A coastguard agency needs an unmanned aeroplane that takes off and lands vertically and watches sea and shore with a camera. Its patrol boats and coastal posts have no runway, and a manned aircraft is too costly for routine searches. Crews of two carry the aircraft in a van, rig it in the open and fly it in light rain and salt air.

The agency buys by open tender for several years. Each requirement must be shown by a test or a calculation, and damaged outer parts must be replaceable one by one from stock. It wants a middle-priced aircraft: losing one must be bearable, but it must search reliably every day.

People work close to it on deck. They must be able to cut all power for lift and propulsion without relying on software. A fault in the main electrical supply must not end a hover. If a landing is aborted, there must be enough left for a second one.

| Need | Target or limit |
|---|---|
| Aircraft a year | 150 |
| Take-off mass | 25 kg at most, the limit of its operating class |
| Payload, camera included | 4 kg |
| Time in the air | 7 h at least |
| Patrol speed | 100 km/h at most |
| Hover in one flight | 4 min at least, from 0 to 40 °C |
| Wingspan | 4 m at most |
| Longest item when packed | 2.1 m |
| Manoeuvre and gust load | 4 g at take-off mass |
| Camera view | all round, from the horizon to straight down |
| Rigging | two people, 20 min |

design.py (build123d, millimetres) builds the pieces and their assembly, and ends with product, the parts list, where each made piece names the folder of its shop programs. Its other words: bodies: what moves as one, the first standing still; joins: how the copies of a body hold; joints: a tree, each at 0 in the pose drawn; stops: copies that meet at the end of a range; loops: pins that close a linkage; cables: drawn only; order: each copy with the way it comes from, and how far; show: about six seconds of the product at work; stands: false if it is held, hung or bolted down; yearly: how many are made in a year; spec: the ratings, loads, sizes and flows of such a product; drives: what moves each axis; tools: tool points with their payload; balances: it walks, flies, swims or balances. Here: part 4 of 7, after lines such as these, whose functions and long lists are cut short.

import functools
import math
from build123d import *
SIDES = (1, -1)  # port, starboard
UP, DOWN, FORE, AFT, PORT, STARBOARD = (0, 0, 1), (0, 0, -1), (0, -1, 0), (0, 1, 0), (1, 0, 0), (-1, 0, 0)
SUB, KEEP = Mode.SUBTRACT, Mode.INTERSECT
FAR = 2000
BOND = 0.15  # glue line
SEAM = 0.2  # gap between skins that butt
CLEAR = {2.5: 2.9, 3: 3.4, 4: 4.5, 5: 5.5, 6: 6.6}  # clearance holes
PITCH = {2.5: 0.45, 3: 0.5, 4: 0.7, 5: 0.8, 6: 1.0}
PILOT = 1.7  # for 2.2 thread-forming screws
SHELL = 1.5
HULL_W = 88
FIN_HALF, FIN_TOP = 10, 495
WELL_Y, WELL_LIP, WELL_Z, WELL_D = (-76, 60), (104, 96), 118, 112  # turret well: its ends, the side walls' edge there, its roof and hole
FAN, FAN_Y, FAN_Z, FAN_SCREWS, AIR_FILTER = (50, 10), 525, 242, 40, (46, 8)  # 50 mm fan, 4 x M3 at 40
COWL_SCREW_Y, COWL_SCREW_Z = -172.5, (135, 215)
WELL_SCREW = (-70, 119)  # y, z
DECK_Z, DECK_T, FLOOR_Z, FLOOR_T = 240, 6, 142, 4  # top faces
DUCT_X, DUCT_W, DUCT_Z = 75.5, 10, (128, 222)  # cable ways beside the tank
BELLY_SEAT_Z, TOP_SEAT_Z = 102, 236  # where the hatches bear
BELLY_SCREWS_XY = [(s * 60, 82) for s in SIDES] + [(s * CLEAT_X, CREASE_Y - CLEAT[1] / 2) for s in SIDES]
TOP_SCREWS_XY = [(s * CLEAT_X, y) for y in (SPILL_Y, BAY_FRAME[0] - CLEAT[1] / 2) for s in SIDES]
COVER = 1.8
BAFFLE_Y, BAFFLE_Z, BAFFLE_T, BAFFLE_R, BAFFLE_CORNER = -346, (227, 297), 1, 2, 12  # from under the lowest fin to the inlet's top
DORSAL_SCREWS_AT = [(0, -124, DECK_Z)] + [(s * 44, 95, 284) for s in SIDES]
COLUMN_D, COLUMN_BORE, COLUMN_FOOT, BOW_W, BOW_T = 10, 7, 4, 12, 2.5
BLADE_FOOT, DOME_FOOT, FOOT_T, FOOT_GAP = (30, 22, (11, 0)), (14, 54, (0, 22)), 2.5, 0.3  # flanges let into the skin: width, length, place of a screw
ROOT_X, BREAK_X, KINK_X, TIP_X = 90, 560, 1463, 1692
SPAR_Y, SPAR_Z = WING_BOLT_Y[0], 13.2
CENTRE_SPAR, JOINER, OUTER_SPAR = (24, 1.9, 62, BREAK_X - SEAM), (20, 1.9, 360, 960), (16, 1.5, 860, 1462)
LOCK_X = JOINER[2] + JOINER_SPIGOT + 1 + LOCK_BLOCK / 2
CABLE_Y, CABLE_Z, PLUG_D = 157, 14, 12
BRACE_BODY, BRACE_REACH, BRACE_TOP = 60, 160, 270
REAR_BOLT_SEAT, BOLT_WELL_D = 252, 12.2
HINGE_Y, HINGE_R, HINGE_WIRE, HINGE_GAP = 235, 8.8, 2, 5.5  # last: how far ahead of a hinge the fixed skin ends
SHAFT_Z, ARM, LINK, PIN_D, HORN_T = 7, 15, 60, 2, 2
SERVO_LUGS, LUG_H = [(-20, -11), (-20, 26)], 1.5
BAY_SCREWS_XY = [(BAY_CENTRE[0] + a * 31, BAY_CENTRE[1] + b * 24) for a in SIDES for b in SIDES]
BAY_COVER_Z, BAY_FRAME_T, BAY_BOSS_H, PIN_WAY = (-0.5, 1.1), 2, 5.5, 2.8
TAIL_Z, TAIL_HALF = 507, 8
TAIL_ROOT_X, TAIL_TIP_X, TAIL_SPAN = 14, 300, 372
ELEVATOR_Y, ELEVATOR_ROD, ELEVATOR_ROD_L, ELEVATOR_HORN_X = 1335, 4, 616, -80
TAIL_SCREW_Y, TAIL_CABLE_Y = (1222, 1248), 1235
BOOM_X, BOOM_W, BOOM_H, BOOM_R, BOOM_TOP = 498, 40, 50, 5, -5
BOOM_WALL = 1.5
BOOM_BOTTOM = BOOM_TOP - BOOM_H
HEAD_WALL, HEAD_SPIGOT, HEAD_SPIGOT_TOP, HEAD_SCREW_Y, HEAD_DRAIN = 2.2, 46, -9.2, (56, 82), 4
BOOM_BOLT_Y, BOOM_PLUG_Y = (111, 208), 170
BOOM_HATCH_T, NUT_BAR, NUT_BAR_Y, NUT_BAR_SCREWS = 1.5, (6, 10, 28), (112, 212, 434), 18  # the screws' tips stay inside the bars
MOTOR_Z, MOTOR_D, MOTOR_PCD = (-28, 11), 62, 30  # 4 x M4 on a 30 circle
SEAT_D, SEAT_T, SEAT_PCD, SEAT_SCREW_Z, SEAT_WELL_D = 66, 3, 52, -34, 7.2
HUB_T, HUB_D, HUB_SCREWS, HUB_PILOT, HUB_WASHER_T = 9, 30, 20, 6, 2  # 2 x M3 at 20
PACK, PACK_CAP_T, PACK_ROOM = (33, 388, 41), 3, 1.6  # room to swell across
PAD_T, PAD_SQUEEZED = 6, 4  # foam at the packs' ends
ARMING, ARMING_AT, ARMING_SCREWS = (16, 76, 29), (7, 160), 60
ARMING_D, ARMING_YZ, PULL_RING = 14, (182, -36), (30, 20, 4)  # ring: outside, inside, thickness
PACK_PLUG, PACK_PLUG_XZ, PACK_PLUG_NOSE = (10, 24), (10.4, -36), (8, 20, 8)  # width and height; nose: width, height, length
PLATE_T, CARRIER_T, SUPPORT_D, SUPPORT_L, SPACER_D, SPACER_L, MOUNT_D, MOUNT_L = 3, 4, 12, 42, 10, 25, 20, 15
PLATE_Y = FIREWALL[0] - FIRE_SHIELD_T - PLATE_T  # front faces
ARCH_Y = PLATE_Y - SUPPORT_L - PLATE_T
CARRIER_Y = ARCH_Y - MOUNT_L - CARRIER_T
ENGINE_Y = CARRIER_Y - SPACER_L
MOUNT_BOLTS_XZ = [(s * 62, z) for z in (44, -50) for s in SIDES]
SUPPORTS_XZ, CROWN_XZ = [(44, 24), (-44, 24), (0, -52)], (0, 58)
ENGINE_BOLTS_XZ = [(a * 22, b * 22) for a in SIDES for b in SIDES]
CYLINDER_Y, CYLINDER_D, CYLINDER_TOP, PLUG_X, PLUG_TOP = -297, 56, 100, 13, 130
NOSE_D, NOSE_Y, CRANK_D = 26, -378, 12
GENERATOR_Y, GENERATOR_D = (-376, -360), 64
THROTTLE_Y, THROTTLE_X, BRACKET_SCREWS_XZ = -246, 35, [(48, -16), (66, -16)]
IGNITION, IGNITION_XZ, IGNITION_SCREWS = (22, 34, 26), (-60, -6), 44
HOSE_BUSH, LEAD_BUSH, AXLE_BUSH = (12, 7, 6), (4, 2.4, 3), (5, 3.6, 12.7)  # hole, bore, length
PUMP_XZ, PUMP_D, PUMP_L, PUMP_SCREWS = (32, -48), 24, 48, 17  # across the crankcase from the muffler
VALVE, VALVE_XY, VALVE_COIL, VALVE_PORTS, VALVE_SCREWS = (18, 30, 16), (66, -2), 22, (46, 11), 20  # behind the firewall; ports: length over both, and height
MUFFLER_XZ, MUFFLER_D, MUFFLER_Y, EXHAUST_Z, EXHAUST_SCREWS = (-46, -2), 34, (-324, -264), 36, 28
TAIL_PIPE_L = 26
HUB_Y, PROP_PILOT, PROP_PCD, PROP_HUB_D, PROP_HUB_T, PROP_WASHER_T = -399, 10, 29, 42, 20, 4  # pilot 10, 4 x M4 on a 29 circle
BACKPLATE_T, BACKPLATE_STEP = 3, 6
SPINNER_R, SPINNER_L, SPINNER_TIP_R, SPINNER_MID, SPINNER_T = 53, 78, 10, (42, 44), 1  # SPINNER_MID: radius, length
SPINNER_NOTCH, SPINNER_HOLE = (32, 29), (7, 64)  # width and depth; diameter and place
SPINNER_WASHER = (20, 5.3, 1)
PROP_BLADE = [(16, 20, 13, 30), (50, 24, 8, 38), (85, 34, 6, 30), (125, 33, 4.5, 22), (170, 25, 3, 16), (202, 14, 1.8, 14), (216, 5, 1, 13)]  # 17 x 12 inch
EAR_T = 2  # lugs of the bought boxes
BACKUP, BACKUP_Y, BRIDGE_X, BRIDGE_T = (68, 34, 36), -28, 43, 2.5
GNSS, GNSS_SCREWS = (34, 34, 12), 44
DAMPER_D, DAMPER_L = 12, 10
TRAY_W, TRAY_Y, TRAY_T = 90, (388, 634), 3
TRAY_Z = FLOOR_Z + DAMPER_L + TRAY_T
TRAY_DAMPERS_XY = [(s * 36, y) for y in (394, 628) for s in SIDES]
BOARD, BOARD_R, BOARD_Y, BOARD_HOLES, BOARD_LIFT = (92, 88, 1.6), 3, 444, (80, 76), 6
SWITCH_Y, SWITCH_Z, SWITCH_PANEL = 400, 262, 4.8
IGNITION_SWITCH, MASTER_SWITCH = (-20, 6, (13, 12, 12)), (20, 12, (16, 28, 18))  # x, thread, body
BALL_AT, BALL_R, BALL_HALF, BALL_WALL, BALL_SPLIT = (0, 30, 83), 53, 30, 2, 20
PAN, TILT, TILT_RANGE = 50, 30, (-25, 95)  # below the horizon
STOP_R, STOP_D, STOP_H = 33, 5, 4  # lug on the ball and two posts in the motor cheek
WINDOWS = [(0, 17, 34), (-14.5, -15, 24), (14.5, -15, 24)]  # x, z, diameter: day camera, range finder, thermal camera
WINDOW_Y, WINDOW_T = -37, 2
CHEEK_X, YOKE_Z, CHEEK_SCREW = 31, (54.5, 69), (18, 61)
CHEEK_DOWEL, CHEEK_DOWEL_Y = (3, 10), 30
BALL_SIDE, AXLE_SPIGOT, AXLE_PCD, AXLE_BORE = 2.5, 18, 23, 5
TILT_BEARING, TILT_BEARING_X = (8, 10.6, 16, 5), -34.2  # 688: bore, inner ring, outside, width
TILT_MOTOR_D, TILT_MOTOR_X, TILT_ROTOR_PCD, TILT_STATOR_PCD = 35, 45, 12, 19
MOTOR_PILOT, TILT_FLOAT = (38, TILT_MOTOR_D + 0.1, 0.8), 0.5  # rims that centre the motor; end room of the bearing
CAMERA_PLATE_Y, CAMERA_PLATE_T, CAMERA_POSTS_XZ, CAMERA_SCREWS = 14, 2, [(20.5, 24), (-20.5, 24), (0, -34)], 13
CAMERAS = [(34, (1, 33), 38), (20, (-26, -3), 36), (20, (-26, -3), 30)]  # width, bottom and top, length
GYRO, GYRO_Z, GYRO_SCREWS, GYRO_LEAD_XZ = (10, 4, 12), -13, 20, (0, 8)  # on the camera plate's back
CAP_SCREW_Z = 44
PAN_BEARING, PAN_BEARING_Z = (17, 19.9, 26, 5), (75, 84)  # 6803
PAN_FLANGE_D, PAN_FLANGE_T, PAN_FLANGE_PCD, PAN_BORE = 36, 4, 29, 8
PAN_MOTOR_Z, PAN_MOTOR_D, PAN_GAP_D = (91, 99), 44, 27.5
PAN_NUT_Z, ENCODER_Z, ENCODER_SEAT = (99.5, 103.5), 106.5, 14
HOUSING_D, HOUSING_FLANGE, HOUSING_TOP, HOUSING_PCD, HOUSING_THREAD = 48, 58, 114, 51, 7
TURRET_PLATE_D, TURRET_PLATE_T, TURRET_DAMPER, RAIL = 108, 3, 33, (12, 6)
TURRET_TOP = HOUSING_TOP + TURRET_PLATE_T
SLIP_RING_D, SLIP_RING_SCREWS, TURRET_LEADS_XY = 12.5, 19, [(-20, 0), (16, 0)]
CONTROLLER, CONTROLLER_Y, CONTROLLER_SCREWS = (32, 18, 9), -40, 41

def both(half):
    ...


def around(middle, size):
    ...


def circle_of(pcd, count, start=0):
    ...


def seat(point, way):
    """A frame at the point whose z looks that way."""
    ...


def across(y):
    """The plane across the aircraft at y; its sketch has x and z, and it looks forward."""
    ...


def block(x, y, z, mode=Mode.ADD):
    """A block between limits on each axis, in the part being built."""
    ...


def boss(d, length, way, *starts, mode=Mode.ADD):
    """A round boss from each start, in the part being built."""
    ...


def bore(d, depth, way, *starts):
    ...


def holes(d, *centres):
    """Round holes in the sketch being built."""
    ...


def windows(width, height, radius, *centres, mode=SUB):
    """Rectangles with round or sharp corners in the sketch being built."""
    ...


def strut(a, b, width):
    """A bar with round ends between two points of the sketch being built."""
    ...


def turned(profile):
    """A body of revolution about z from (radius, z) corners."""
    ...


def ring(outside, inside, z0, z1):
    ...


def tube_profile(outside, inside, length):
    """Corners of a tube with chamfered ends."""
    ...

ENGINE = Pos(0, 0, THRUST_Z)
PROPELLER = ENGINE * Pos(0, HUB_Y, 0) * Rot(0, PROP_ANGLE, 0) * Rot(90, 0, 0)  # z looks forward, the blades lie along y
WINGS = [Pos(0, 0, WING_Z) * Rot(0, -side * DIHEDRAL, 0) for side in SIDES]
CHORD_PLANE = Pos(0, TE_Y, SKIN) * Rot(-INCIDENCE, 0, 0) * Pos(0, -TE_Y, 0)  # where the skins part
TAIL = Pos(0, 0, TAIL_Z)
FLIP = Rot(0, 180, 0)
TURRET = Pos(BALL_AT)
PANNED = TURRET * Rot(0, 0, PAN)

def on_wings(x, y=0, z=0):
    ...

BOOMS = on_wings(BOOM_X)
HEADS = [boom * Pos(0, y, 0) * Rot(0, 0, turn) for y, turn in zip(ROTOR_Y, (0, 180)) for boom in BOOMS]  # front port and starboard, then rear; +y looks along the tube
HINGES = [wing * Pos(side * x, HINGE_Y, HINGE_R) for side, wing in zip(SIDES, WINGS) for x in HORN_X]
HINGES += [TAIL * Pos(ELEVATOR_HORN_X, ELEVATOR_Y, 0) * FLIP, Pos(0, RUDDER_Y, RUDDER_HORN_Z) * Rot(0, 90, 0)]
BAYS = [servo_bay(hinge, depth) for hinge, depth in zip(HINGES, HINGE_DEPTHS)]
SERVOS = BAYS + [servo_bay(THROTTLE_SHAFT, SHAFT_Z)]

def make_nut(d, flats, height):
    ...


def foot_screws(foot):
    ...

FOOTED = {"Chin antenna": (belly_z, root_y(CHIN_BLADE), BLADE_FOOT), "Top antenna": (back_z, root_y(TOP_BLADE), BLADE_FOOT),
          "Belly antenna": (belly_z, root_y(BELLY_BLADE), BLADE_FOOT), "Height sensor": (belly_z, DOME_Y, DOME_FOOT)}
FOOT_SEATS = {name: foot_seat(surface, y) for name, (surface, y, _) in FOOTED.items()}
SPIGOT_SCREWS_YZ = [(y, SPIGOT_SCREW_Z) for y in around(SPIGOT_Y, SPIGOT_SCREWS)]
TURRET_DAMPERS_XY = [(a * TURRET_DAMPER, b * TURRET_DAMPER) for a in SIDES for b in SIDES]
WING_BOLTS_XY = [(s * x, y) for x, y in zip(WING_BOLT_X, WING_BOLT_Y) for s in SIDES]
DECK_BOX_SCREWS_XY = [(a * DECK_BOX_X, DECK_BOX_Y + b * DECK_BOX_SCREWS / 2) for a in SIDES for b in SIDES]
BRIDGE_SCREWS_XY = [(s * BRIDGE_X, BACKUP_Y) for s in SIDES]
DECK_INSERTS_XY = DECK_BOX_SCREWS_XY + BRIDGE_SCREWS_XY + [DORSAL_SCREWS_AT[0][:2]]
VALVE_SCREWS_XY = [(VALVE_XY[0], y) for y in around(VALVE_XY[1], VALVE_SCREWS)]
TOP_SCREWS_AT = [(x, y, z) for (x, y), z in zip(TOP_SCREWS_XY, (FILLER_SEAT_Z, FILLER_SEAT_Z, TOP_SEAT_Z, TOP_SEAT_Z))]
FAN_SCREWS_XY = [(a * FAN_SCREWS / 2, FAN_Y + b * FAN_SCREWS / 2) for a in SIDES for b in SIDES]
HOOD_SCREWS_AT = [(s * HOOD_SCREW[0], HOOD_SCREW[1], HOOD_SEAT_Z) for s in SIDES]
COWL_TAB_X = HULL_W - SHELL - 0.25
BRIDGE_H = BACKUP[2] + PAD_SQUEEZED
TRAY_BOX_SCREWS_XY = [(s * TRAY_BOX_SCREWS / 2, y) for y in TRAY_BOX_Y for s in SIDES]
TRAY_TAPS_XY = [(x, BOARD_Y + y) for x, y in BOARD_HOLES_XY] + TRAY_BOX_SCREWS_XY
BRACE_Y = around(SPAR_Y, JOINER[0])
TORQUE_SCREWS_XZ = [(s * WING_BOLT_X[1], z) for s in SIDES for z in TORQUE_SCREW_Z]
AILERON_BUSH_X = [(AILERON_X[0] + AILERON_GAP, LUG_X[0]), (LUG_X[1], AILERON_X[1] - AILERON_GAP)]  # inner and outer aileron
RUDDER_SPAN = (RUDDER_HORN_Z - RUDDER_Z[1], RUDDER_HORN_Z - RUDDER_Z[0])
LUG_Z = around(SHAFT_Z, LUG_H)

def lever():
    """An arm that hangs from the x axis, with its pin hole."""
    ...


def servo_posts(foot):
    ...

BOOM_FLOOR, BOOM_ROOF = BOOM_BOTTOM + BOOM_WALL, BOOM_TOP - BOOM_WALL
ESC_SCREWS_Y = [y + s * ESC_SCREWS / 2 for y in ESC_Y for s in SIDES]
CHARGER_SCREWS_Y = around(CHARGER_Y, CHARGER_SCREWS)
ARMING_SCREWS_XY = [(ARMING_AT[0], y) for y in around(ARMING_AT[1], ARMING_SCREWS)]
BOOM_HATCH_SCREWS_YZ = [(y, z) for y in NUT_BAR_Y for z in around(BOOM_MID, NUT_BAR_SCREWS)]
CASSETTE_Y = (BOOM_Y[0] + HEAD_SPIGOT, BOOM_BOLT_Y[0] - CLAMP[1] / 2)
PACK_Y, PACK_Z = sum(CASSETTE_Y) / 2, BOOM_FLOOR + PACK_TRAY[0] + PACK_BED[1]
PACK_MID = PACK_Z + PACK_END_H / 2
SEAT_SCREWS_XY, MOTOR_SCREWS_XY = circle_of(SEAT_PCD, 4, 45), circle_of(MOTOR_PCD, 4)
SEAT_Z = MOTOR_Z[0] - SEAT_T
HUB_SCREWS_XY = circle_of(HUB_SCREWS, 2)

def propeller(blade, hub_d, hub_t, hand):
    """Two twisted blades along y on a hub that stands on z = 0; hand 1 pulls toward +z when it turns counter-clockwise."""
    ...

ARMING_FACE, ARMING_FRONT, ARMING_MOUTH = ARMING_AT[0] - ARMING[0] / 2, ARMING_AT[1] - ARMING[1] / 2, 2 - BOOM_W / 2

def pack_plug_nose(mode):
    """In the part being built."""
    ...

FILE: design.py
def make_arming_socket():
    """Stands on the tube's floor, with one mouth toward the hatch and one toward the pack. The arming plug joins the pack to both controllers.

    Its contactor then holds itself in from that pack, until the stop line goes live or the plug is pulled.
    """
    (width, height, length), (x, z), top = PACK_PLUG_NOSE, PACK_PLUG_XZ, BOOM_FLOOR + ARMING[2]
    with BuildPart() as socket:
        block(around(ARMING_AT[0], ARMING[0]), around(ARMING_AT[1], ARMING[1]), (BOOM_FLOOR, top))
        block(around(x, width + 5), (ARMING_FRONT, ARMING_FRONT + length + 4), (z - height / 2 - 3, top))
        boss(ARMING_D + 4, ARMING_FACE - ARMING_MOUTH, PORT, (ARMING_MOUTH, *ARMING_YZ))
        bore(ARMING_D, 14, PORT, (ARMING_MOUTH, *ARMING_YZ))
        pack_plug_nose(SUB)
        bore(3, 6, UP, *[(x, y, BOOM_FLOOR) for x, y in ARMING_SCREWS_XY])
    return socket.part


def make_pack_plug():
    """Sits in the rear cap, passes beside the clamp block, and mates as the cassette slides home."""
    (width, height), (x, z) = PACK_PLUG, PACK_PLUG_XZ
    with BuildPart() as plug:
        block(around(x, width), (CASSETTE_Y[1] - PACK_CAP_T, ARMING_FRONT), around(z, height))
        pack_plug_nose(Mode.ADD)
        chamfer(plug.faces().sort_by(Axis.Y)[-1].edges(), 1)
    return plug.part


def make_arming_plug():
    """Goes in through the hatch, 180 mm from the nearest rotor's disc; a finger pulls its ring."""
    (outside, inside, thickness), head = PULL_RING, -BOOM_W / 2 - BOOM_HATCH_T - 0.2
    with BuildPart() as plug:
        boss(ARMING_D, ARMING_MOUTH + 13 - head, PORT, (head, *ARMING_YZ))
        boss(20, 5, STARBOARD, (head, *ARMING_YZ))
        with BuildSketch(Plane.XY.offset(ARMING_YZ[1])):
            with Locations((head - 2 - outside / 2, ARMING_YZ[0])):
                Circle(outside / 2)
                Circle(inside / 2, mode=SUB)
        extrude(amount=thickness / 2, both=True)
    return plug.part


# ---------------------------------------------------------------- Engine and its mount

IGNITION_SCREWS_XZ = [(IGNITION_XZ[0], IGNITION_XZ[1] + s * IGNITION_SCREWS / 2) for s in SIDES]
MOUNT_TAPS_XZ = IGNITION_SCREWS_XZ + BRACKET_SCREWS_XZ
PUMP_SCREWS_XZ = [(PUMP_XZ[0], PUMP_XZ[1] + s * PUMP_SCREWS / 2) for s in SIDES]
EXHAUST_SCREWS_Y = [CYLINDER_Y + s * EXHAUST_SCREWS / 2 for s in SIDES]
EXHAUST_X = -22


def make_mount_plate():
    with BuildPart() as plate:
        with BuildSketch(across(PLATE_Y + PLATE_T)):
            windows(144, 114, 10, (0, -3), mode=Mode.ADD)
            windows(70, 72, 8, (0, 4))
            holes(CLEAR[5], *MOUNT_BOLTS_XZ, *SUPPORTS_XZ)
            holes(3, *MOUNT_TAPS_XZ)
            holes(HOSE_BUSH[0], PUMP_XZ, (-PUMP_XZ[0], PUMP_XZ[1]))
        extrude(amount=PLATE_T)
    return plate.part


SUPPORT, SUPPORT_THREAD = tube_profile(SUPPORT_D, 5 - PITCH[5], SUPPORT_L), 14
SPACER = tube_profile(SPACER_D, 5.3, SPACER_L)


def make_engine_support():
    with BuildPart() as support:
        add(turned(SUPPORT))
        bore(5, SUPPORT_THREAD, UP, (0, 0, 0))
        bore(5, SUPPORT_THREAD, DOWN, (0, 0, SUPPORT_L))
    return support.part


def make_engine_spacer():
    return turned(SPACER)


ARCH_LEG, ARCH_KNEE = 10, (24, 4)  # between the intake and the throttle's rod
ARCH_EYE = (18, 10)  # lets an engine screw and its key through the leg


def make_arch():
    """Joins the three supports; carries the upper damper and, between two supports, the fuel pump."""
    left, right, foot = SUPPORTS_XZ
    with BuildPart() as arch:
        with BuildSketch(across(ARCH_Y + PLATE_T)):
            with BuildLine() as middle:
                ThreePointArc(left, CROWN_XZ, right)
            SlotArc(middle.line.edge(), MOUNT_D)
            strut(left, ARCH_KNEE, ARCH_LEG)
            strut(ARCH_KNEE, (ARCH_KNEE[0], PUMP_XZ[1]), ARCH_LEG)
            strut(foot, PUMP_XZ, MOUNT_D)
            with Locations(PUMP_XZ):
                Circle(PUMP_D / 2 + 2)
            with Locations(ENGINE_BOLTS_XZ[1]):
                Circle(ARCH_EYE[0] / 2)
            holes(ARCH_EYE[1], ENGINE_BOLTS_XZ[1])
            holes(5.3, *SUPPORTS_XZ, CROWN_XZ)
            holes(7, PUMP_XZ)
            holes(CLEAR[3], *PUMP_SCREWS_XZ)
        extrude(amount=PLATE_T)
    return arch.part


def make_engine_carrier():
    with BuildPart() as carrier:
        with BuildSketch(across(CARRIER_Y + CARRIER_T)):
            RectangleRounded(58, 58, 7)
            for end in SUPPORTS_XZ + [CROWN_XZ]:
                strut((0.4 * end[0], 0.4 * end[1]), end, MOUNT_D)
            holes(44, (0, 0))
            holes(9, (0, 38), (0, -35))
            holes(CLEAR[5], *SUPPORTS_XZ, CROWN_XZ, *ENGINE_BOLTS_XZ)
        extrude(amount=CARRIER_T)
    return carrier.part


INTAKE_END, INTAKE_D = -200, 26


def make_engine():
    """Crankcase, finned cylinder, two plug caps, and the throttle body with injector and sensor plug."""
    fins = range(50, CYLINDER_TOP, 6)
    with BuildPart() as engine:
        with BuildSketch(across(ENGINE_Y)):
            RectangleRounded(56, 56, 6)
        extrude(amount=12)
        boss(52, 72, FORE, (0, ENGINE_Y, 0))
        boss(36, ENGINE_Y - GENERATOR_Y[1], FORE, (0, ENGINE_Y, 0))
        boss(NOSE_D, ENGINE_Y - NOSE_Y, FORE, (0, ENGINE_Y, 0))
        boss(40, CYLINDER_TOP, UP, (0, CYLINDER_Y, 0))
        boss(CYLINDER_D, 2, UP, *[(0, CYLINDER_Y, z) for z in fins])
        block((EXHAUST_X, 0), around(CYLINDER_Y, 38), around(EXHAUST_Z, 18))
        boss(14, PLUG_TOP - CYLINDER_TOP, UP, *[(s * PLUG_X, CYLINDER_Y, CYLINDER_TOP) for s in SIDES])
        boss(INTAKE_D, INTAKE_END - ENGINE_Y, AFT, (0, ENGINE_Y, 0))
        block(both(7), (INTAKE_END - 12, INTAKE_END), (8, 19))
        boss(8, 18, DOWN, (0, THROTTLE_Y, 0))
        boss(10, 28, PORT, (0, THROTTLE_Y, 0))
        bore(16, INTAKE_END - THROTTLE_Y - 6, FORE, (0, INTAKE_END, 0))
        bore(5.1, 30, STARBOARD, (28, THROTTLE_Y, 0))
        bore(CRANK_D + 0.1, 100, AFT, (0, NOSE_Y, 0))
        bore(5, 12, FORE, *[(x, ENGINE_Y, z) for x, z in ENGINE_BOLTS_XZ])
        bore(4, 10, PORT, *[(EXHAUST_X, y, EXHAUST_Z) for y in EXHAUST_SCREWS_Y])
        bore(12, 8, PORT, (EXHAUST_X, CYLINDER_Y, EXHAUST_Z))
    return engine.part


def make_throttle():
    with BuildPart() as throttle:
        add(lever())
        boss(5, THROTTLE_X + 1.9, PORT, (0, 0, 0))
        boss(8, THROTTLE_X - 28.1, PORT, (0, 0, 0))
    return throttle.part


PROP_SCREWS_XY = circle_of(PROP_PCD, 4, 45)
PROP_Z = BACKPLATE_T + BACKPLATE_STEP
CRANK_HUB_T, CRANK_END = 14, PROP_Z + PROP_HUB_T + PROP_WASHER_T + 2


def make_crankshaft():
    back = HUB_Y - NOSE_Y
    with BuildPart() as crank:
        add(turned([(0, back - 99.9), (CRANK_D / 2, back - 99.9), (CRANK_D / 2, back + 0.1), (11, back + 0.1), (11, -CRANK_HUB_T), (PROP_HUB_D / 2, -CRANK_HUB_T), (PROP_HUB_D / 2, 0),
                    (PROP_PILOT / 2, 0), (PROP_PILOT / 2, CRANK_END - 1), (PROP_PILOT / 2 - 1, CRANK_END), (0, CRANK_END)]))
        bore(4, 12, DOWN, *[(x, y, 0) for x, y in PROP_SCREWS_XY])
        bore(5, 14, DOWN, (0, 0, CRANK_END))
    return crank.part


def make_generator_stator():
    return ring(GENERATOR_D - 9, NOSE_D, *sorted(HUB_Y - y for y in GENERATOR_Y))

def make_generator_rotor():
    back = HUB_Y - GENERATOR_Y[1]
    with BuildPart() as bell:
        add(turned([(11, -CRANK_HUB_T), (11, -CRANK_HUB_T - 5), (GENERATOR_D / 2 - 4, -CRANK_HUB_T - 5), (GENERATOR_D / 2 - 4, back), (GENERATOR_D / 2, back), (GENERATOR_D / 2, -CRANK_HUB_T)]))
        bore(5, 5, DOWN, *[(x, y, -CRANK_HUB_T) for x, y in circle_of(49, 8)])
    return bell.part


def make_muffler():
    x, z = MUFFLER_XZ
    with BuildPart() as muffler:
        boss(MUFFLER_D, MUFFLER_Y[1] - MUFFLER_Y[0], AFT, (x, MUFFLER_Y[0], z))
        fillet(muffler.edges().filter_by(GeomType.CIRCLE), 5)
        block((x + 2, x + 18), around(CYLINDER_Y, 16), (z, EXHAUST_Z + 8))
        block((x + 18, EXHAUST_X), around(CYLINDER_Y, 16), around(EXHAUST_Z, 16))
        block((EXHAUST_X - 4, EXHAUST_X), around(CYLINDER_Y, 38), around(EXHAUST_Z, 16))
        bore(CLEAR[4], 4, STARBOARD, *[(EXHAUST_X, y, EXHAUST_Z) for y in EXHAUST_SCREWS_Y])
        bore(12, 14, STARBOARD, (EXHAUST_X, CYLINDER_Y, EXHAUST_Z))
        bore(12, 12, PORT, (x - MUFFLER_D / 2, CYLINDER_Y, z))
    return muffler.part


def make_tail_pipe():
    return turned([(4.5, -9), (6, -9), (6, 0), (7.5, 0), (7.5, TAIL_PIPE_L), (4.5, TAIL_PIPE_L)])


def make_fuel_pump():
    x, z = PUMP_XZ
    with BuildPart() as pump:
        boss(PUMP_D, PUMP_L, FORE, (x, ARCH_Y, z))
        boss(5, 8, AFT, (x, ARCH_Y, z))
        boss(5, PUMP_D / 2 + 3, STARBOARD, (x, THROTTLE_Y, z))
        bore(3, 7, FORE, *[(x, ARCH_Y, z) for x, z in PUMP_SCREWS_XZ])
    return pump.part


BRACKET_WALL = THROTTLE_Y + LINK - PLATE_Y


def make_throttle_bracket():
    """In the servo's frame: a shelf, and a flange that lies on the mount plate."""
    wall = BRACKET_WALL
    with BuildPart() as bracket:
        block((-37, -7), (wall, 30), (-1.5, 1.5))
        block((-37, -7), (wall, wall + 3), (-14, 0))
        with BuildSketch(Plane.YZ.offset(-22)):
            Polygon((wall, -14), (wall + 3, -14), (26, -1), (wall, -1), align=None)
        extrude(amount=1, both=True)
        servo_posts(1.5)
        bore(CLEAR[3], 3, AFT, *[(THROTTLE_X - x, wall, z + SHAFT_Z) for x, z in BRACKET_SCREWS_XZ])
    return bracket.part


BACKPLATE_RIM = SPINNER_R - SPINNER_T - 1.2
BACKPLATE = [(PROP_PILOT / 2 + 0.015, 0), (SPINNER_R, 0), (SPINNER_R, BACKPLATE_T), (BACKPLATE_RIM + 1, BACKPLATE_T), (BACKPLATE_RIM, PROP_Z), (PROP_PILOT / 2 + 0.015, PROP_Z)]
BACKPLATE_RECESS = (96, PROP_HUB_D + 2, 2)  # outside, inside, floor


def make_backplate():
    with BuildPart() as plate:
        add(turned(BACKPLATE))
        add(ring(*BACKPLATE_RECESS, PROP_Z), mode=SUB)
        bore(CLEAR[4], PROP_Z, UP, *[(x, y, 0) for x, y in PROP_SCREWS_XY])
    return plate.part


def make_nose_propeller():
    with BuildPart() as piece:
        add(propeller(PROP_BLADE, PROP_HUB_D, PROP_HUB_T, 1))
        bore(PROP_PILOT + 0.1, PROP_HUB_T, UP, (0, 0, 0))
        bore(4.2, PROP_HUB_T, UP, *[(x, y, 0) for x, y in PROP_SCREWS_XY])
    return piece.part


def make_propeller_washer():
    with BuildPart() as washer:
        with BuildSketch():
            Circle(PROP_HUB_D / 2)
            holes(PROP_PILOT + 0.3, (0, 0))
            holes(CLEAR[4], *PROP_SCREWS_XY)
        extrude(amount=PROP_WASHER_T)
    return washer.part


SPINNER_POST = tube_profile(PROP_PILOT, 5.3, BACKPLATE_T + SPINNER_L - SPINNER_T - CRANK_END)


def make_spinner_post():
    return turned(SPINNER_POST)


def spinner_line(inset):
    """The spinner's outline as an arc from its tip's flat to its rim; z runs aft from the tip."""
    arc = Edge.make_three_point_arc((SPINNER_TIP_R, 0), (SPINNER_MID[0], SPINNER_L - SPINNER_MID[1]), (SPINNER_R, SPINNER_L))
    centre, radius = arc.arc_center, arc.radius - inset
    return [(centre.X + math.sqrt(radius**2 - (z - centre.Y) ** 2), z) for z in (inset, SPINNER_L - SPINNER_MID[1], SPINNER_L)]


SPINNER_HOLES_Z = SPINNER_L - SPINNER_HOLE[1]


def make_spinner():
    outer, inner = spinner_line(0), spinner_line(SPINNER_T)
    with BuildPart() as cone:
        with BuildSketch(Plane.XZ):
            with BuildLine():
                ThreePointArc(*outer)
                ThreePointArc(*inner)
                Line(outer[-1], inner[-1])
                Polyline(outer[0], (CLEAR[5] / 2, 0), (CLEAR[5] / 2, SPINNER_T), inner[0])
            make_face()
        revolve(axis=Axis.Z)
        block(both(SPINNER_NOTCH[0] / 2), both(FAR), (SPINNER_L - SPINNER_NOTCH[1], FAR), SUB)
        bore(SPINNER_HOLE[0], 2 * SPINNER_R, PORT, (-SPINNER_R, 0, SPINNER_HOLES_Z))
    return cone.part


def make_spinner_washer():
    return ring(*SPINNER_WASHER[:2], 0, SPINNER_WASHER[2])


# ---------------------------------------------------------------- Turret

def thumb(radius):
    """A half ball under a cylinder, up to the top of the yoke."""
    with BuildPart() as body:
        with BuildSketch(Plane.YZ):
            with BuildLine():
                RadiusArc((0, -radius), (radius, 0), -radius)
                Polyline((radius, 0), (radius, YOKE_Z[1]), (0, YOKE_Z[1]), (0, -radius))
            make_face()
        revolve(axis=Axis.Z)
    return body.part


def ball(inset=0.0, side=0.0):
    with BuildPart() as body:
        Sphere(BALL_R - inset, rotation=(0, 90, 0))
        block(both(BALL_HALF - side), both(FAR), both(FAR), KEEP)
    return body.part


TILT_ROTOR_YZ, TILT_STATOR_YZ, AXLE_SCREWS_YZ = circle_of(TILT_ROTOR_PCD, 3), circle_of(TILT_STATOR_PCD, 3), circle_of(AXLE_PCD, 3, 60)
CAP_SCREWS_XZ = [(0, s * CAP_SCREW_Z) for s in SIDES]
CAP_SEAT_Y = BALL_SPLIT + 3
CAMERA_SCREWS_XZ = [(x + s * CAMERA_SCREWS / 2, z) for x, z, _ in WINDOWS for s in SIDES]
CAMERA_LEADS_XZ = [(x, z - 6) for x, z, _ in WINDOWS[1:]] + [(s * 10, 8) for s in SIDES[::-1]]


def on_stop_circle(angle):
    """y and z of the point so many degrees below the line of sight."""
    return (-STOP_R * math.cos(math.radians(angle)), -STOP_R * math.sin(math.radians(angle)))


STOP_LUG, STOP_SPREAD = 90 - sum(TILT_RANGE) / 2, 2 * math.degrees(math.asin(STOP_D / 2 / STOP_R))


def motor_pilot(start, way):
    """A rim that centres the tilt motor, in the part being built."""
    outside, inside, height = MOTOR_PILOT
    boss(outside, height, way, start)
    bore(inside, height, way, start)


def make_ball_front():
    bulkhead = WINDOW_Y + 4
    with BuildPart() as shell:
        add(ball())
        with BuildPart(mode=SUB):
            add(ball(BALL_WALL, BALL_SIDE))
            block(both(FAR), (-FAR, bulkhead), both(FAR), SUB)
            bore(6, CAMERA_PLATE_Y - bulkhead, AFT, *[(x, bulkhead, z) for x, z in CAMERA_POSTS_XZ])
            for s in SIDES:
                block(both(3.5), (BALL_SPLIT - 10, FAR), (s * (CAP_SCREW_Z - 3.5), s * FAR), SUB)
            bore(AXLE_PCD + 6, 5, PORT, (-BALL_HALF, 0, 0))
        block(both(FAR), (BALL_SPLIT, FAR), both(FAR), SUB)
        for x, z, d in WINDOWS:
            bore(d + 0.3, 20, FORE, (x, WINDOW_Y, z))
            bore(d - 4, 6, AFT, (x, WINDOW_Y, z))
        motor_pilot((BALL_HALF, 0, 0), PORT)
        boss(STOP_D, STOP_H, PORT, (BALL_HALF, *on_stop_circle(STOP_LUG)))
        bore(AXLE_SPIGOT + 0.2, 6, PORT, (-BALL_HALF, 0, 0))
        bore(PILOT, 6, PORT, *[(-BALL_HALF, y, z) for y, z in AXLE_SCREWS_YZ])
        bore(CLEAR[2.5], 4, STARBOARD, *[(BALL_HALF, y, z) for y, z in TILT_ROTOR_YZ])
        bore(PILOT, 8, FORE, *[(x, CAMERA_PLATE_Y, z) for x, z in CAMERA_POSTS_XZ], *[(x, BALL_SPLIT, z) for x, z in CAP_SCREWS_XZ])
    return shell.part


def make_ball_back():
    with BuildPart() as cap:
        add(ball())
        with BuildPart(mode=SUB):
            add(ball(BALL_WALL, BALL_SIDE))
            for s in SIDES:
                block(both(4), both(FAR), (s * (CAP_SCREW_Z - 4), s * FAR), SUB)
        block(both(FAR), (-FAR, BALL_SPLIT), both(FAR), SUB)
        bore(2.5, 20, AFT, *[(x, BALL_SPLIT, z) for x, z in CAP_SCREWS_XZ])
        bore(5.2, 20, AFT, *[(x, CAP_SEAT_Y, z) for x, z in CAP_SCREWS_XZ])
    return cap.part


def make_window(d):
    with BuildPart() as glass:
        boss(d, WINDOW_T, UP, (0, 0, 0))
    return glass.part


def make_camera(which):
    """A sensor behind one window: its body stands on the camera plate, its lens reaches the bulkhead."""
    (x, z, d), (width, limits, length) = WINDOWS[which], CAMERAS[which]
    with BuildPart() as camera:
        block(around(x, width), (CAMERA_PLATE_Y - length, CAMERA_PLATE_Y), limits)
        boss(d - 6, CAMERA_PLATE_Y - WINDOW_Y - 2, FORE, (x, CAMERA_PLATE_Y, z))
        bore(2.5, 5, FORE, *[(x + s * CAMERA_SCREWS / 2, CAMERA_PLATE_Y, z) for s in SIDES])
    return camera.part


GYRO_SCREWS_XZ = [(0, z) for z in around(GYRO_Z, GYRO_SCREWS)]
CAMERA_PLATE_BACK = CAMERA_PLATE_Y + CAMERA_PLATE_T


def make_camera_gyro():
    """Senses the cameras' own turning, by which the gimbal board holds the line of sight."""
    width, height, length = GYRO
    with BuildPart() as gyro:
        block(both(width / 2), (CAMERA_PLATE_BACK, CAMERA_PLATE_BACK + height), around(GYRO_Z, length))
        with BuildSketch(across(CAMERA_PLATE_BACK)):
            strut(*GYRO_SCREWS_XZ, 6)
            holes(CLEAR[2.5], *GYRO_SCREWS_XZ)
        extrude(amount=-EAR_T)
    return gyro.part


def make_camera_plate():
    with BuildPart() as plate:
        with BuildSketch(across(CAMERA_PLATE_BACK)):
            windows(49, 60, 4, (0, 2), mode=Mode.ADD)
            strut((0, -20), CAMERA_POSTS_XZ[2], 9)
            holes(2.6, *CAMERA_POSTS_XZ)
            holes(2.5, *GYRO_SCREWS_XZ)
            holes(CLEAR[2.5], *CAMERA_SCREWS_XZ)
            holes(4, *CAMERA_LEADS_XZ, GYRO_LEAD_XZ)
        extrude(amount=CAMERA_PLATE_T)
    return plate.part


AXLE_FLANGE_T = 2
AXLE_SHOULDER = -TILT_BEARING_X - BALL_HALF
AXLE_END = AXLE_SHOULDER + TILT_BEARING[3] + 1
AXLE = [(AXLE_BORE / 2, -BALL_SIDE), (AXLE_SPIGOT / 2 - 0.5, -BALL_SIDE), (AXLE_SPIGOT / 2, 0.5 - BALL_SIDE), (AXLE_SPIGOT / 2, 0), (14.5, 0), (14.5, AXLE_FLANGE_T), (5, AXLE_FLANGE_T), (5, AXLE_SHOULDER),
        (TILT_BEARING[0] / 2, AXLE_SHOULDER), (TILT_BEARING[0] / 2, AXLE_END - 0.5), (TILT_BEARING[0] / 2 - 0.5, AXLE_END), (AXLE_BORE / 2, AXLE_END)]
AXLE_FRAME = Plane((-BALL_HALF, 0, 0), x_dir=AFT, z_dir=STARBOARD).location


def make_tilt_axle():
    with BuildPart() as axle:
        add(turned(AXLE))
        bore(2.5, AXLE_FLANGE_T, UP, *[(y, z, 0) for y, z in AXLE_SCREWS_YZ])
    return axle.part


def make_tilt_stator():
    with BuildPart() as stator:
        boss(TILT_MOTOR_D, 2.5, STARBOARD, (TILT_MOTOR_X, 0, 0))
        boss(TILT_MOTOR_D - 6, 10.5, STARBOARD, (TILT_MOTOR_X, 0, 0))
        bore(5.1, 10.5, STARBOARD, (TILT_MOTOR_X, 0, 0))
        bore(2.5, 5, STARBOARD, *[(TILT_MOTOR_X, y, z) for y, z in TILT_STATOR_YZ])
    return stator.part


def make_tilt_rotor():
    with BuildPart() as rotor:
        boss(TILT_MOTOR_D, 12.4, PORT, (BALL_HALF, 0, 0))
        bore(TILT_MOTOR_D - 5, 10, PORT, (BALL_HALF + 4.4, 0, 0))
        boss(5, 14, PORT, (BALL_HALF, 0, 0))
        bore(2.5, 3.6, PORT, *[(BALL_HALF, y, z) for y, z in TILT_ROTOR_YZ])
    return rotor.part


TILT_SEAT = TILT_BEARING[2] + 0.02  # H7, bored after sintering, for retaining compound
TILT_SEAT_L = TILT_BEARING[3] + TILT_FLOAT  # the ring finds its own place before the compound sets
CHEEK_SCREWS_YZ = [(s * CHEEK_SCREW[0], CHEEK_SCREW[1]) for s in SIDES]
CHEEK_DOWELS_YZ = [(s * CHEEK_DOWEL_Y, CHEEK_SCREW[1]) for s in SIDES]
DOWEL_DEPTH, DOWEL_GRIPPED, DOWEL_SLIPS = CHEEK_DOWEL[1] / 2 + 1, CHEEK_DOWEL[0] - 0.02, CHEEK_DOWEL[0] + 0.02  # reamed in one jig with the bearing's seat


def cheek(side):
    """The hollow side of the yoke: it holds the tilt motor (side 1) or the bearing."""
    face, way = side * CHEEK_X, (side, 0, 0)
    with BuildPart() as piece:
        add(thumb(BALL_R))
        with BuildPart(mode=SUB):
            add(thumb(BALL_R - COVER))
            block(both(FAR), both(FAR), (YOKE_Z[1] - COVER, FAR), SUB)
            bore(10, 30, way, *[(face, y, z) for y, z in CHEEK_SCREWS_YZ])
            bore(7, 30, way, *[(face, y, z) for y, z in CHEEK_DOWELS_YZ])
            if side > 0:
                bore(MOTOR_PILOT[0], 10, way, (TILT_MOTOR_X, 0, 0))
                bore(STOP_D, 30, way, *[(face, *on_stop_circle(STOP_LUG + limit - s * STOP_SPREAD)) for limit, s in zip(TILT_RANGE, SIDES)])
            else:
                block((TILT_BEARING_X - TILT_SEAT_L - 1, TILT_BEARING_X), both(FAR), both(11), SUB)
        block((face, side * FAR), both(FAR), both(FAR), KEEP)
        bore(DOWEL_SLIPS, DOWEL_DEPTH, way, *[(face, y, z) for y, z in CHEEK_DOWELS_YZ])
        bore(CLEAR[3], 30, way, *[(face, y, z) for y, z in CHEEK_SCREWS_YZ])
        bore(7, 30, way, *[(face + side * COLUMN_FOOT, y, z) for y, z in CHEEK_SCREWS_YZ])
        if side > 0:
            bore(CLEAR[2.5], 10, way, *[(TILT_MOTOR_X, y, z) for y, z in TILT_STATOR_YZ])
            bore(5.5, 10, way, *[(TILT_MOTOR_X + 2.5, y, z) for y, z in TILT_STATOR_YZ])
            motor_pilot((TILT_MOTOR_X, 0, 0), STARBOARD)
            block((face, TILT_MOTOR_X), both(3), (0, MOTOR_PILOT[0]), SUB)  # way for the motor's lead
        else:
            bore(TILT_SEAT, TILT_SEAT_L, way, (TILT_BEARING_X, 0, 0))
            bore(TILT_BEARING[2] - 2, TILT_BEARING[3] + 2, way, (TILT_BEARING_X, 0, 0))
    return piece.part


def make_motor_cheek():
    return cheek(1)


def make_bearing_cheek():
    return cheek(-1)


PAN_SCREWS_XY, HOUSING_SCREWS_XY = circle_of(PAN_FLANGE_PCD, 4, 45), circle_of(HOUSING_PCD, 4, 45)


def make_yoke():
    low, top = YOKE_Z
    with BuildPart() as yoke:
        boss(2 * BALL_R, top - low, UP, (0, 0, low))
        block(both(CHEEK_X), both(FAR), both(FAR), KEEP)
        with BuildSketch(Plane.XY.offset(low)):
            RectangleRounded(42, 88, 14)
            Rectangle(2 * CHEEK_X, 9)
        extrude(amount=top - low - COLUMN_FOOT, mode=SUB)
        bore(PAN_BORE + 4, top, UP, (0, 0, low))
        bore(CLEAR[3], top, UP, *[(x, y, low) for x, y in PAN_SCREWS_XY])
        for s in SIDES:
            bore(4, 8, (-s, 0, 0), *[(s * CHEEK_X, y, z) for y, z in CHEEK_SCREWS_YZ])
            bore(DOWEL_GRIPPED, DOWEL_DEPTH, (-s, 0, 0), *[(s * CHEEK_X, y, z) for y, z in CHEEK_DOWELS_YZ])
    return yoke.part


JOURNAL = PAN_BEARING[0] / 2
PAN_THREAD_Z = (PAN_NUT_Z[0] - 1.5, PAN_NUT_Z[1])
PAN_SHAFT = [(PAN_BORE / 2 + 0.05, YOKE_Z[1]), (PAN_FLANGE_D / 2, YOKE_Z[1]), (PAN_FLANGE_D / 2, YOKE_Z[1] + PAN_FLANGE_T), (9.5, YOKE_Z[1] + PAN_FLANGE_T), (9.5, PAN_BEARING_Z[0]), (JOURNAL, PAN_BEARING_Z[0]),
             (JOURNAL, PAN_NUT_Z[1] - 0.6), (JOURNAL - 0.6, PAN_NUT_Z[1]), (ENCODER_SEAT / 2, PAN_NUT_Z[1]), (ENCODER_SEAT / 2, ENCODER_Z), (PAN_BORE / 2 + 0.05, ENCODER_Z)]
SEAT_R, STATOR_R = PAN_BEARING[2] / 2 + 0.01, PAN_MOTOR_D / 2 + 0.025  # H7, for retaining compound
PAN_HOUSING = [(SEAT_R + 0.5, PAN_BEARING_Z[0]), (16, PAN_BEARING_Z[0]), (16, PAN_MOTOR_Z[0] - 6), (HOUSING_D / 2, PAN_MOTOR_Z[0] - 3), (HOUSING_D / 2, HOUSING_TOP - 6), (HOUSING_FLANGE / 2, HOUSING_TOP - 6),
               (HOUSING_FLANGE / 2, HOUSING_TOP), (STATOR_R + 0.5, HOUSING_TOP), (STATOR_R, HOUSING_TOP - 0.5), (STATOR_R, PAN_MOTOR_Z[0]), (STATOR_R - 2, PAN_MOTOR_Z[0]), (STATOR_R - 2, PAN_MOTOR_Z[0] - 1.5),
               (SEAT_R + 0.5, PAN_MOTOR_Z[0] - 1.5), (SEAT_R, PAN_MOTOR_Z[0] - 2), (SEAT_R, PAN_BEARING_Z[1]), (SEAT_R - 1, PAN_BEARING_Z[1]), (SEAT_R - 1, PAN_BEARING_Z[0] + PAN_BEARING[3]),
               (SEAT_R, PAN_BEARING_Z[0] + PAN_BEARING[3]), (SEAT_R, PAN_BEARING_Z[0] + 0.5)]


def make_pan_shaft():
    with BuildPart() as shaft:
        add(turned(PAN_SHAFT))
        bore(3, PAN_FLANGE_T, UP, *[(x, y, YOKE_Z[1]) for x, y in PAN_SCREWS_XY])
    return shaft.part


def make_pan_housing():
    with BuildPart() as housing:
        add(turned(PAN_HOUSING))
        bore(3, HOUSING_THREAD + 3, DOWN, *[(x, y, HOUSING_TOP) for x, y in HOUSING_SCREWS_XY])
    return housing.part


def make_pan_stator():
    return ring(PAN_MOTOR_D, PAN_GAP_D + 0.5, *PAN_MOTOR_Z)


def make_pan_rotor():
    foot, magnets = PAN_BEARING_Z[1] + PAN_BEARING[3], PAN_GAP_D / 2 - 0.25
    return turned([(JOURNAL + 0.02, foot), (9.8, foot), (9.8, PAN_MOTOR_Z[0]), (magnets, PAN_MOTOR_Z[0]), (magnets, PAN_NUT_Z[0]), (JOURNAL + 0.02, PAN_NUT_Z[0])])


def make_pan_nut():
    with BuildPart() as nut:
        add(make_nut(PAN_BEARING[0], 22, PAN_NUT_Z[1] - PAN_NUT_Z[0]).moved(Pos(0, 0, PAN_NUT_Z[0])))
    return nut.part


def make_encoder_ring():
    return ring(24, ENCODER_SEAT + 0.05, PAN_NUT_Z[1], ENCODER_Z)


SLIP_RING_SCREWS_XY = circle_of(SLIP_RING_SCREWS, 2, 90)
CONTROLLER_SCREWS_XY = [(s * CONTROLLER_SCREWS / 2, CONTROLLER_Y) for s in SIDES]


def make_encoder_head():
    with BuildPart() as head:
        add(ring(36, ENCODER_SEAT, ENCODER_Z + 1, HOUSING_TOP))
        bore(2.5, 5, DOWN, *[(x, y, HOUSING_TOP) for x, y in SLIP_RING_SCREWS_XY])
    return head.part


def make_slip_ring():
    with BuildPart() as capsule:
        boss(SLIP_RING_D, 22, UP, (0, 0, ENCODER_Z + 1.5))
        boss(25, EAR_T, UP, (0, 0, TURRET_TOP))
        bore(5.1, 18, UP, (0, 0, ENCODER_Z + 1.5))
        bore(CLEAR[2.5], EAR_T, UP, *[(x, y, TURRET_TOP) for x, y in SLIP_RING_SCREWS_XY])
    return capsule.part


def make_slip_ring_core():
    return turned([(0, ENCODER_Z - 7), (PAN_BORE / 2, ENCODER_Z - 7), (PAN_BORE / 2, ENCODER_Z + 1.4), (2.5, ENCODER_Z + 1.4), (2.5, ENCODER_Z + 19), (0, ENCODER_Z + 19)])


def make_turret_plate():
    with BuildPart() as plate:
        with BuildSketch(Plane.XY.offset(HOUSING_TOP)):
            Circle(TURRET_PLATE_D / 2)
            holes(SLIP_RING_D + 0.3, (0, 0))
            holes(CLEAR[3], *HOUSING_SCREWS_XY)
            holes(3, *TURRET_DAMPERS_XY, *CONTROLLER_SCREWS_XY)
            holes(CLEAR[2.5], *SLIP_RING_SCREWS_XY)
            holes(LEAD_BUSH[0], *TURRET_LEADS_XY)
            holes(18, *circle_of(82, 4)[:3])
        extrude(amount=TURRET_PLATE_T)
    return plate.part


# ---------------------------------------------------------------- Where everything sits

HERE = Location()


def seats(way, points, frames=(HERE,)):
    """A seat looking that way at each point of each frame."""
    return [frame * seat(point, way) for frame in frames for point in points]


def at_z(points, z):
    return [(x, y, z) for x, y in points]


def at_y(points, y):
    return [(x, y, z) for x, z in points]


def at_x(points, x):
    return [(x, y, z) for y, z in points]


def lifted(places, height):
    """The same seats, further out along their own axes."""
    return [place * Pos(0, 0, height) for place in places]


def spar_places(spar):
    return [place * Rot(0, 0, turn) for place, turn in zip(on_wings((spar[2] + spar[3]) / 2, SPAR_Y, SPAR_Z), (0, 180))]


def outward(x, y, z, way=1):
    """A seat in each wing that looks toward its tip, or with way -1 toward the root."""
    return [wing * seat((side * x, y, z), (side * way, 0, 0)) for side, wing in zip(SIDES, WINGS)]


SKINS = [wing * CHORD_PLANE for wing in WINGS]
ELEVATOR_AXIS = TAIL * Pos(0, ELEVATOR_Y, 0)
BRIDGE = Pos(0, BACKUP_Y, DECK_Z)
GNSS_SEAT = BRIDGE * Pos(0, 0, BRIDGE_H + BRIDGE_T + 5)
IGNITION_PANEL, MASTER_PANEL = [Pos(x, SWITCH_Y, SWITCH_Z) for x, *_ in (IGNITION_SWITCH, MASTER_SWITCH)]
IGNITION_SEAT = ENGINE * Plane((IGNITION_XZ[0], PLATE_Y, IGNITION_XZ[1]), x_dir=PORT, z_dir=FORE).location
TILT_BEARING_SEAT = seat((TILT_BEARING_X, 0, 0), STARBOARD)
CLEATS = [Pos(0, BELLY_SCREWS_XY[2][1], BELLY_SEAT_Z) * FLIP, Pos(0, TOP_SCREWS_XY[2][1], TOP_SEAT_Z)]
CONNECTORS = [Pos(s * DUCT_X, CABLE_Y, DECK_Z) for s in SIDES] + outward(BREAK_X, CABLE_Y, CABLE_Z, -1) + [boom * Pos(0, BOOM_PLUG_Y, BOOM_TOP) for boom in BOOMS]
CONNECTORS += [TAIL * Pos(0, TAIL_CABLE_Y, -TAIL_HALF)]
PACK_CAPS = [boom * Pos(0, PACK_Y, 0) * Rot(0, 0, turn) * Pos(0, PACK[1] / 2 + PAD_SQUEEZED, 0) for boom in BOOMS for turn in (0, 180)]
PACK_PADS = [cap * Plane((0, -PAD_SQUEEZED, PACK_MID), x_dir=PORT, z_dir=AFT).location for cap in PACK_CAPS] + [BRIDGE * Pos(0, 0, BACKUP[2]) * Rot(0, 0, 90)]
HINGE_BUSHES = [wing * seat((side * x, HINGE_Y, HINGE_R), (side * s, 0, 0)) for side, wing in zip(SIDES, WINGS) for ends in AILERON_BUSH_X for x, s in zip(ends, SIDES)]
HINGE_BUSHES += [HINGES[5] * seat((x, 0, 0), (s, 0, 0)) for x, s in zip(RUDDER_SPAN, SIDES)]
ELEVATOR_BUSHES = [ELEVATOR_AXIS * seat((s * x, 0, 0), (s * way, 0, 0)) for x, way in ((TAIL_ROOT_X, -1), (TAIL_TIP_X + SEAM, 1)) for s in SIDES]
CHEEK_DOWELS = [place for s in SIDES for place in seats((s, 0, 0), at_x(CHEEK_DOWELS_YZ, s * (CHEEK_X - CHEEK_DOWEL[1] / 2)), [PANNED])]
BAFFLES = Pos(0, 0, sum(BAFFLE_Z) / 2)
ROTOR_SEATS = lifted(HEADS, MOTOR_Z[1])
CCW, CW = (0, 3), (1, 2)  # diagonal rotors turn the same way
COWL_SIDES = [seat((s * HULL_W, COWL_SCREW_Y, z), (s, 0, 0)) for s in SIDES for z in COWL_SCREW_Z]
WELL_SIDES = [seat((s * HULL_W, *WELL_SCREW), (s, 0, 0)) for s in SIDES]
HOOD_SEATS = seats(UP, HOOD_SCREWS_AT)
BELLY_SEATS = seats(DOWN, at_z(BELLY_SCREWS_XY, BELLY_SEAT_Z))
CHEEK_SEATS = [place for s in SIDES for place in seats((s, 0, 0), at_x(CHEEK_SCREWS_YZ, s * CHEEK_X), [PANNED])]
HEAD_SEATS = seats(DOWN, [(0, y, BOOM_BOTTOM) for y in HEAD_SCREW_Y], HEADS)
FIN_SEATS = seats(UP, [(0, y, TAIL_Z - TAIL_HALF) for y in TAIL_SCREW_Y])
ENGINE_DAMPERS = seats(FORE, at_y(SUPPORTS_XZ + [CROWN_XZ], ARCH_Y), [ENGINE])
TRAY_DAMPERS = seats(UP, at_z(TRAY_DAMPERS_XY, FLOOR_Z))
TURRET_DAMPERS = seats(UP, at_z(TURRET_DAMPERS_XY, TURRET_TOP), [TURRET])
FOOT_SCREWS = [place for name, (*_, foot) in FOOTED.items() for place in seats(UP, at_z(foot_screws(foot), 0), [FOOT_SEATS[name]])]
FAN_SEATS = seats(DOWN, at_z(FAN_SCREWS_XY, FAN_Z))
VALVE_SEAT = Pos(*VALVE_XY, WELL_Z + COVER)

STANDOFFS = seats(UP, at_z(TRAY_TAPS_XY[:4], TRAY_Z))

# Inserts: size, the pieces that take them (each as many as the others), and their seats.
INSERTS = {
    "Deck insert": (3, ["Deck-1"], seats(UP, at_z(DECK_INSERTS_XY, DECK_Z))),
    "Floor insert": (3, ["Floor-1"], TRAY_DAMPERS),
    "Cleat insert": (3, ["Cleat-1", "Cleat-2"], BELLY_SEATS[2:] + seats(UP, TOP_SCREWS_AT[2:])),
    "Filler insert": (3, ["Filler well-1"], seats(UP, TOP_SCREWS_AT[:2])),
    "Fan insert": (3, ["Top hatch-1"], FAN_SEATS),
    "Antenna insert": (3, [f"{name} mount-1" for name in FOOTED], lifted(FOOT_SCREWS, -FOOT_T)),
    "Well insert": (3, ["Turret well-1"], BELLY_SEATS[:2] + lifted(WELL_SIDES, -SHELL - BOND)),
    "Cowl insert": (3, ["Cowl tab-1", "Cowl tab-2"], lifted(COWL_SIDES, COWL_TAB_X - HULL_W)),
    "Hood insert": (3, ["Port hood seat-1", "Starboard hood seat-1"], HOOD_SEATS),
    "Bridge insert": (3, ["Battery bridge-1"], seats(UP, [(s * GNSS_SCREWS / 2, 0, 0) for s in SIDES], [GNSS_SEAT])),
    "Wing insert": (3, ["Wing centre-1"], seats(UP, DORSAL_SCREWS_AT[1:])),
    "Yoke insert": (3, ["Yoke-1"], CHEEK_SEATS),
    "Fin insert": (4, ["Fin cap-1"], FIN_SEATS),
    "Head insert": (4, ["Front motor head-1", "Front motor head-2", "Rear motor head-1", "Rear motor head-2"], lifted(HEAD_SEATS, -BOOM_WALL - BOND)),
}
INSERT_L = {3: 4, 4: 6}

# Screws: standard, diameter, length, and the seats of their heads.
# The engine shakes them all: those of covers, wing, booms and tailplane carry a locking patch, the other machine screws are set in threadlocker
CAP, BUTTON, TAPPING = "ISO4762", "ISO7380", "TAPPING"
SCREWS = {
    "Belly screw": (BUTTON, 3, 8, lifted(BELLY_SEATS, COLUMN_FOOT)),
    "Top hatch screw": (BUTTON, 3, 8, lifted(seats(UP, TOP_SCREWS_AT), COLUMN_FOOT)),
    "Dorsal screw": (BUTTON, 3, 8, lifted(seats(UP, DORSAL_SCREWS_AT), COLUMN_FOOT)),
    "Hood screw": (BUTTON, 3, 8, lifted(HOOD_SEATS, COLUMN_FOOT)),
    "Side screw": (BUTTON, 3, 6, WELL_SIDES + COWL_SIDES),
    "Antenna screw": (BUTTON, 3, 8, FOOT_SCREWS),
    "Keel screw": (BUTTON, 3, 12, seats(STARBOARD, at_x(SPIGOT_SCREWS_YZ, -FIN_HALF))),
    "Fan screw": (BUTTON, 3, 16, lifted(FAN_SEATS, FAN[1])),
    "Valve screw": (BUTTON, 3, 6, seats(DOWN, at_z(VALVE_SCREWS_XY, WELL_Z))),
    "Deck box screw": (CAP, 3, 6, seats(UP, at_z(DECK_BOX_SCREWS_XY, DECK_Z + EAR_T))),
    "Bridge screw": (CAP, 3, 8, seats(UP, at_z(BRIDGE_SCREWS_XY, DECK_Z + COLUMN_FOOT))),
    "Receiver screw": (CAP, 3, 6, seats(UP, [(s * GNSS_SCREWS / 2, 0, EAR_T) for s in SIDES], [GNSS_SEAT])),
    "Tray screw": (BUTTON, 3, 8, lifted(TRAY_DAMPERS, DAMPER_L + TRAY_T)),
    "Board screw": (BUTTON, 3, 6, lifted(STANDOFFS, BOARD_LIFT + BOARD[2])),
    "Tray box screw": (CAP, 3, 5, seats(UP, at_z(TRAY_BOX_SCREWS_XY, TRAY_Z + EAR_T))),
    "Mount screw": (CAP, 5, 12, seats(FORE, at_y(MOUNT_BOLTS_XZ, PLATE_Y), [ENGINE])),
    "Support screw": (CAP, 5, 12, seats(AFT, at_y(SUPPORTS_XZ, PLATE_Y + PLATE_T), [ENGINE])),
    "Carrier screw": (CAP, 5, 12, lifted(ENGINE_DAMPERS, MOUNT_L + CARRIER_T)),
    "Engine screw": (CAP, 5, 40, seats(AFT, at_y(ENGINE_BOLTS_XZ, CARRIER_Y + CARRIER_T), [ENGINE])),
    "Muffler screw": (CAP, 4, 12, seats(STARBOARD, [(EXHAUST_X - 4, y, EXHAUST_Z) for y in EXHAUST_SCREWS_Y], [ENGINE])),
    "Pump screw": (CAP, 3, 8, seats(AFT, at_y(PUMP_SCREWS_XZ, ARCH_Y + PLATE_T), [ENGINE])),
    "Ignition screw": (CAP, 3, 5, seats(FORE, at_y(IGNITION_SCREWS_XZ, PLATE_Y - EAR_T), [ENGINE])),
    "Bracket screw": (CAP, 3, 6, seats(FORE, at_y(BRACKET_SCREWS_XZ, PLATE_Y - 3), [ENGINE])),
    "Propeller screw": (CAP, 4, 40, seats(UP, at_z(PROP_SCREWS_XY, PROP_Z + PROP_HUB_T + PROP_WASHER_T), [PROPELLER])),
    "Spinner screw": (BUTTON, 5, 55, [PROPELLER * Pos(0, 0, BACKPLATE_T + SPINNER_L + SPINNER_WASHER[2])]),
    "Front wing bolt": (CAP, 6, 40, seats(UP, at_z(WING_BOLTS_XY[:2], BRACE_TOP))),
    "Rear wing bolt": (CAP, 6, 20, seats(UP, at_z(WING_BOLTS_XY[2:], REAR_BOLT_SEAT))),
    "Torque arm screw": (CAP, 5, 30, seats(FORE, at_y(TORQUE_SCREWS_XZ, BRACE_Y[0]))),
    "Panel lock screw": (BUTTON, 4, 10, [place * FLIP for place in on_wings(LOCK_X, SPAR_Y, SPAR_Z - CENTRE_SPAR[0] / 2)]),
    "Servo screw": (TAPPING, 2.2, 6.5, seats(UP, at_z(SERVO_LUGS, LUG_Z[1]), SERVOS)),
    "Cover screw": (TAPPING, 2.2, 6.5, seats(DOWN, at_z(BAY_SCREWS_XY, BAY_COVER_Z[0]), BAYS)),
    "Tailplane screw": (CAP, 4, 16, lifted(FIN_SEATS, TAIL_HALF)),
    "Boom bolt": (BUTTON, 5, 60, seats(DOWN, [(0, y, BOOM_BOTTOM) for y in BOOM_BOLT_Y], BOOMS)),
    "Head screw": (BUTTON, 4, 8, HEAD_SEATS),
    "Seat screw": (CAP, 3, 6, seats(DOWN, at_z(SEAT_SCREWS_XY, SEAT_SCREW_Z), HEADS)),
    "Motor screw": (CAP, 4, 8, seats(DOWN, at_z(MOTOR_SCREWS_XY, SEAT_Z), HEADS)),
    "Rotor screw": (CAP, 3, 16, seats(UP, at_z(HUB_SCREWS_XY, HUB_T + HUB_WASHER_T), ROTOR_SEATS)),
    "Controller screw": (BUTTON, 3, 6, seats(DOWN, [(0, y, BOOM_BOTTOM) for y in ESC_SCREWS_Y], BOOMS)),
    "Charger screw with thread lock": (BUTTON, 3, 6, seats(UP, [(0, y, BOOM_TOP) for y in CHARGER_SCREWS_Y], BOOMS)),
    "Arming screw": (BUTTON, 3, 6, seats(DOWN, at_z(ARMING_SCREWS_XY, BOOM_BOTTOM), BOOMS)),
    "Boom hatch screw": (BUTTON, 3, 8, seats(STARBOARD, at_x(BOOM_HATCH_SCREWS_YZ, -BOOM_W / 2 - BOOM_HATCH_T), BOOMS)),
    "Rail screw": (CAP, 3, 12, lifted(TURRET_DAMPERS, DAMPER_L + RAIL[1])),
    "Housing screw": (CAP, 3, 8, seats(UP, at_z(HOUSING_SCREWS_XY, TURRET_TOP), [TURRET])),
    "Slip ring screw": (CAP, 2.5, 8, seats(UP, at_z(SLIP_RING_SCREWS_XY, TURRET_TOP + EAR_T), [TURRET])),
    "Gimbal board screw": (CAP, 3, 5, seats(UP, at_z(CONTROLLER_SCREWS_XY, TURRET_TOP + EAR_T), [TURRET])),
    "Yoke screw": (CAP, 3, 8, seats(DOWN, at_z(PAN_SCREWS_XY, YOKE_Z[1] - COLUMN_FOOT), [PANNED])),
    "Cheek screw": (CAP, 3, 8, lifted(CHEEK_SEATS, COLUMN_FOOT)),
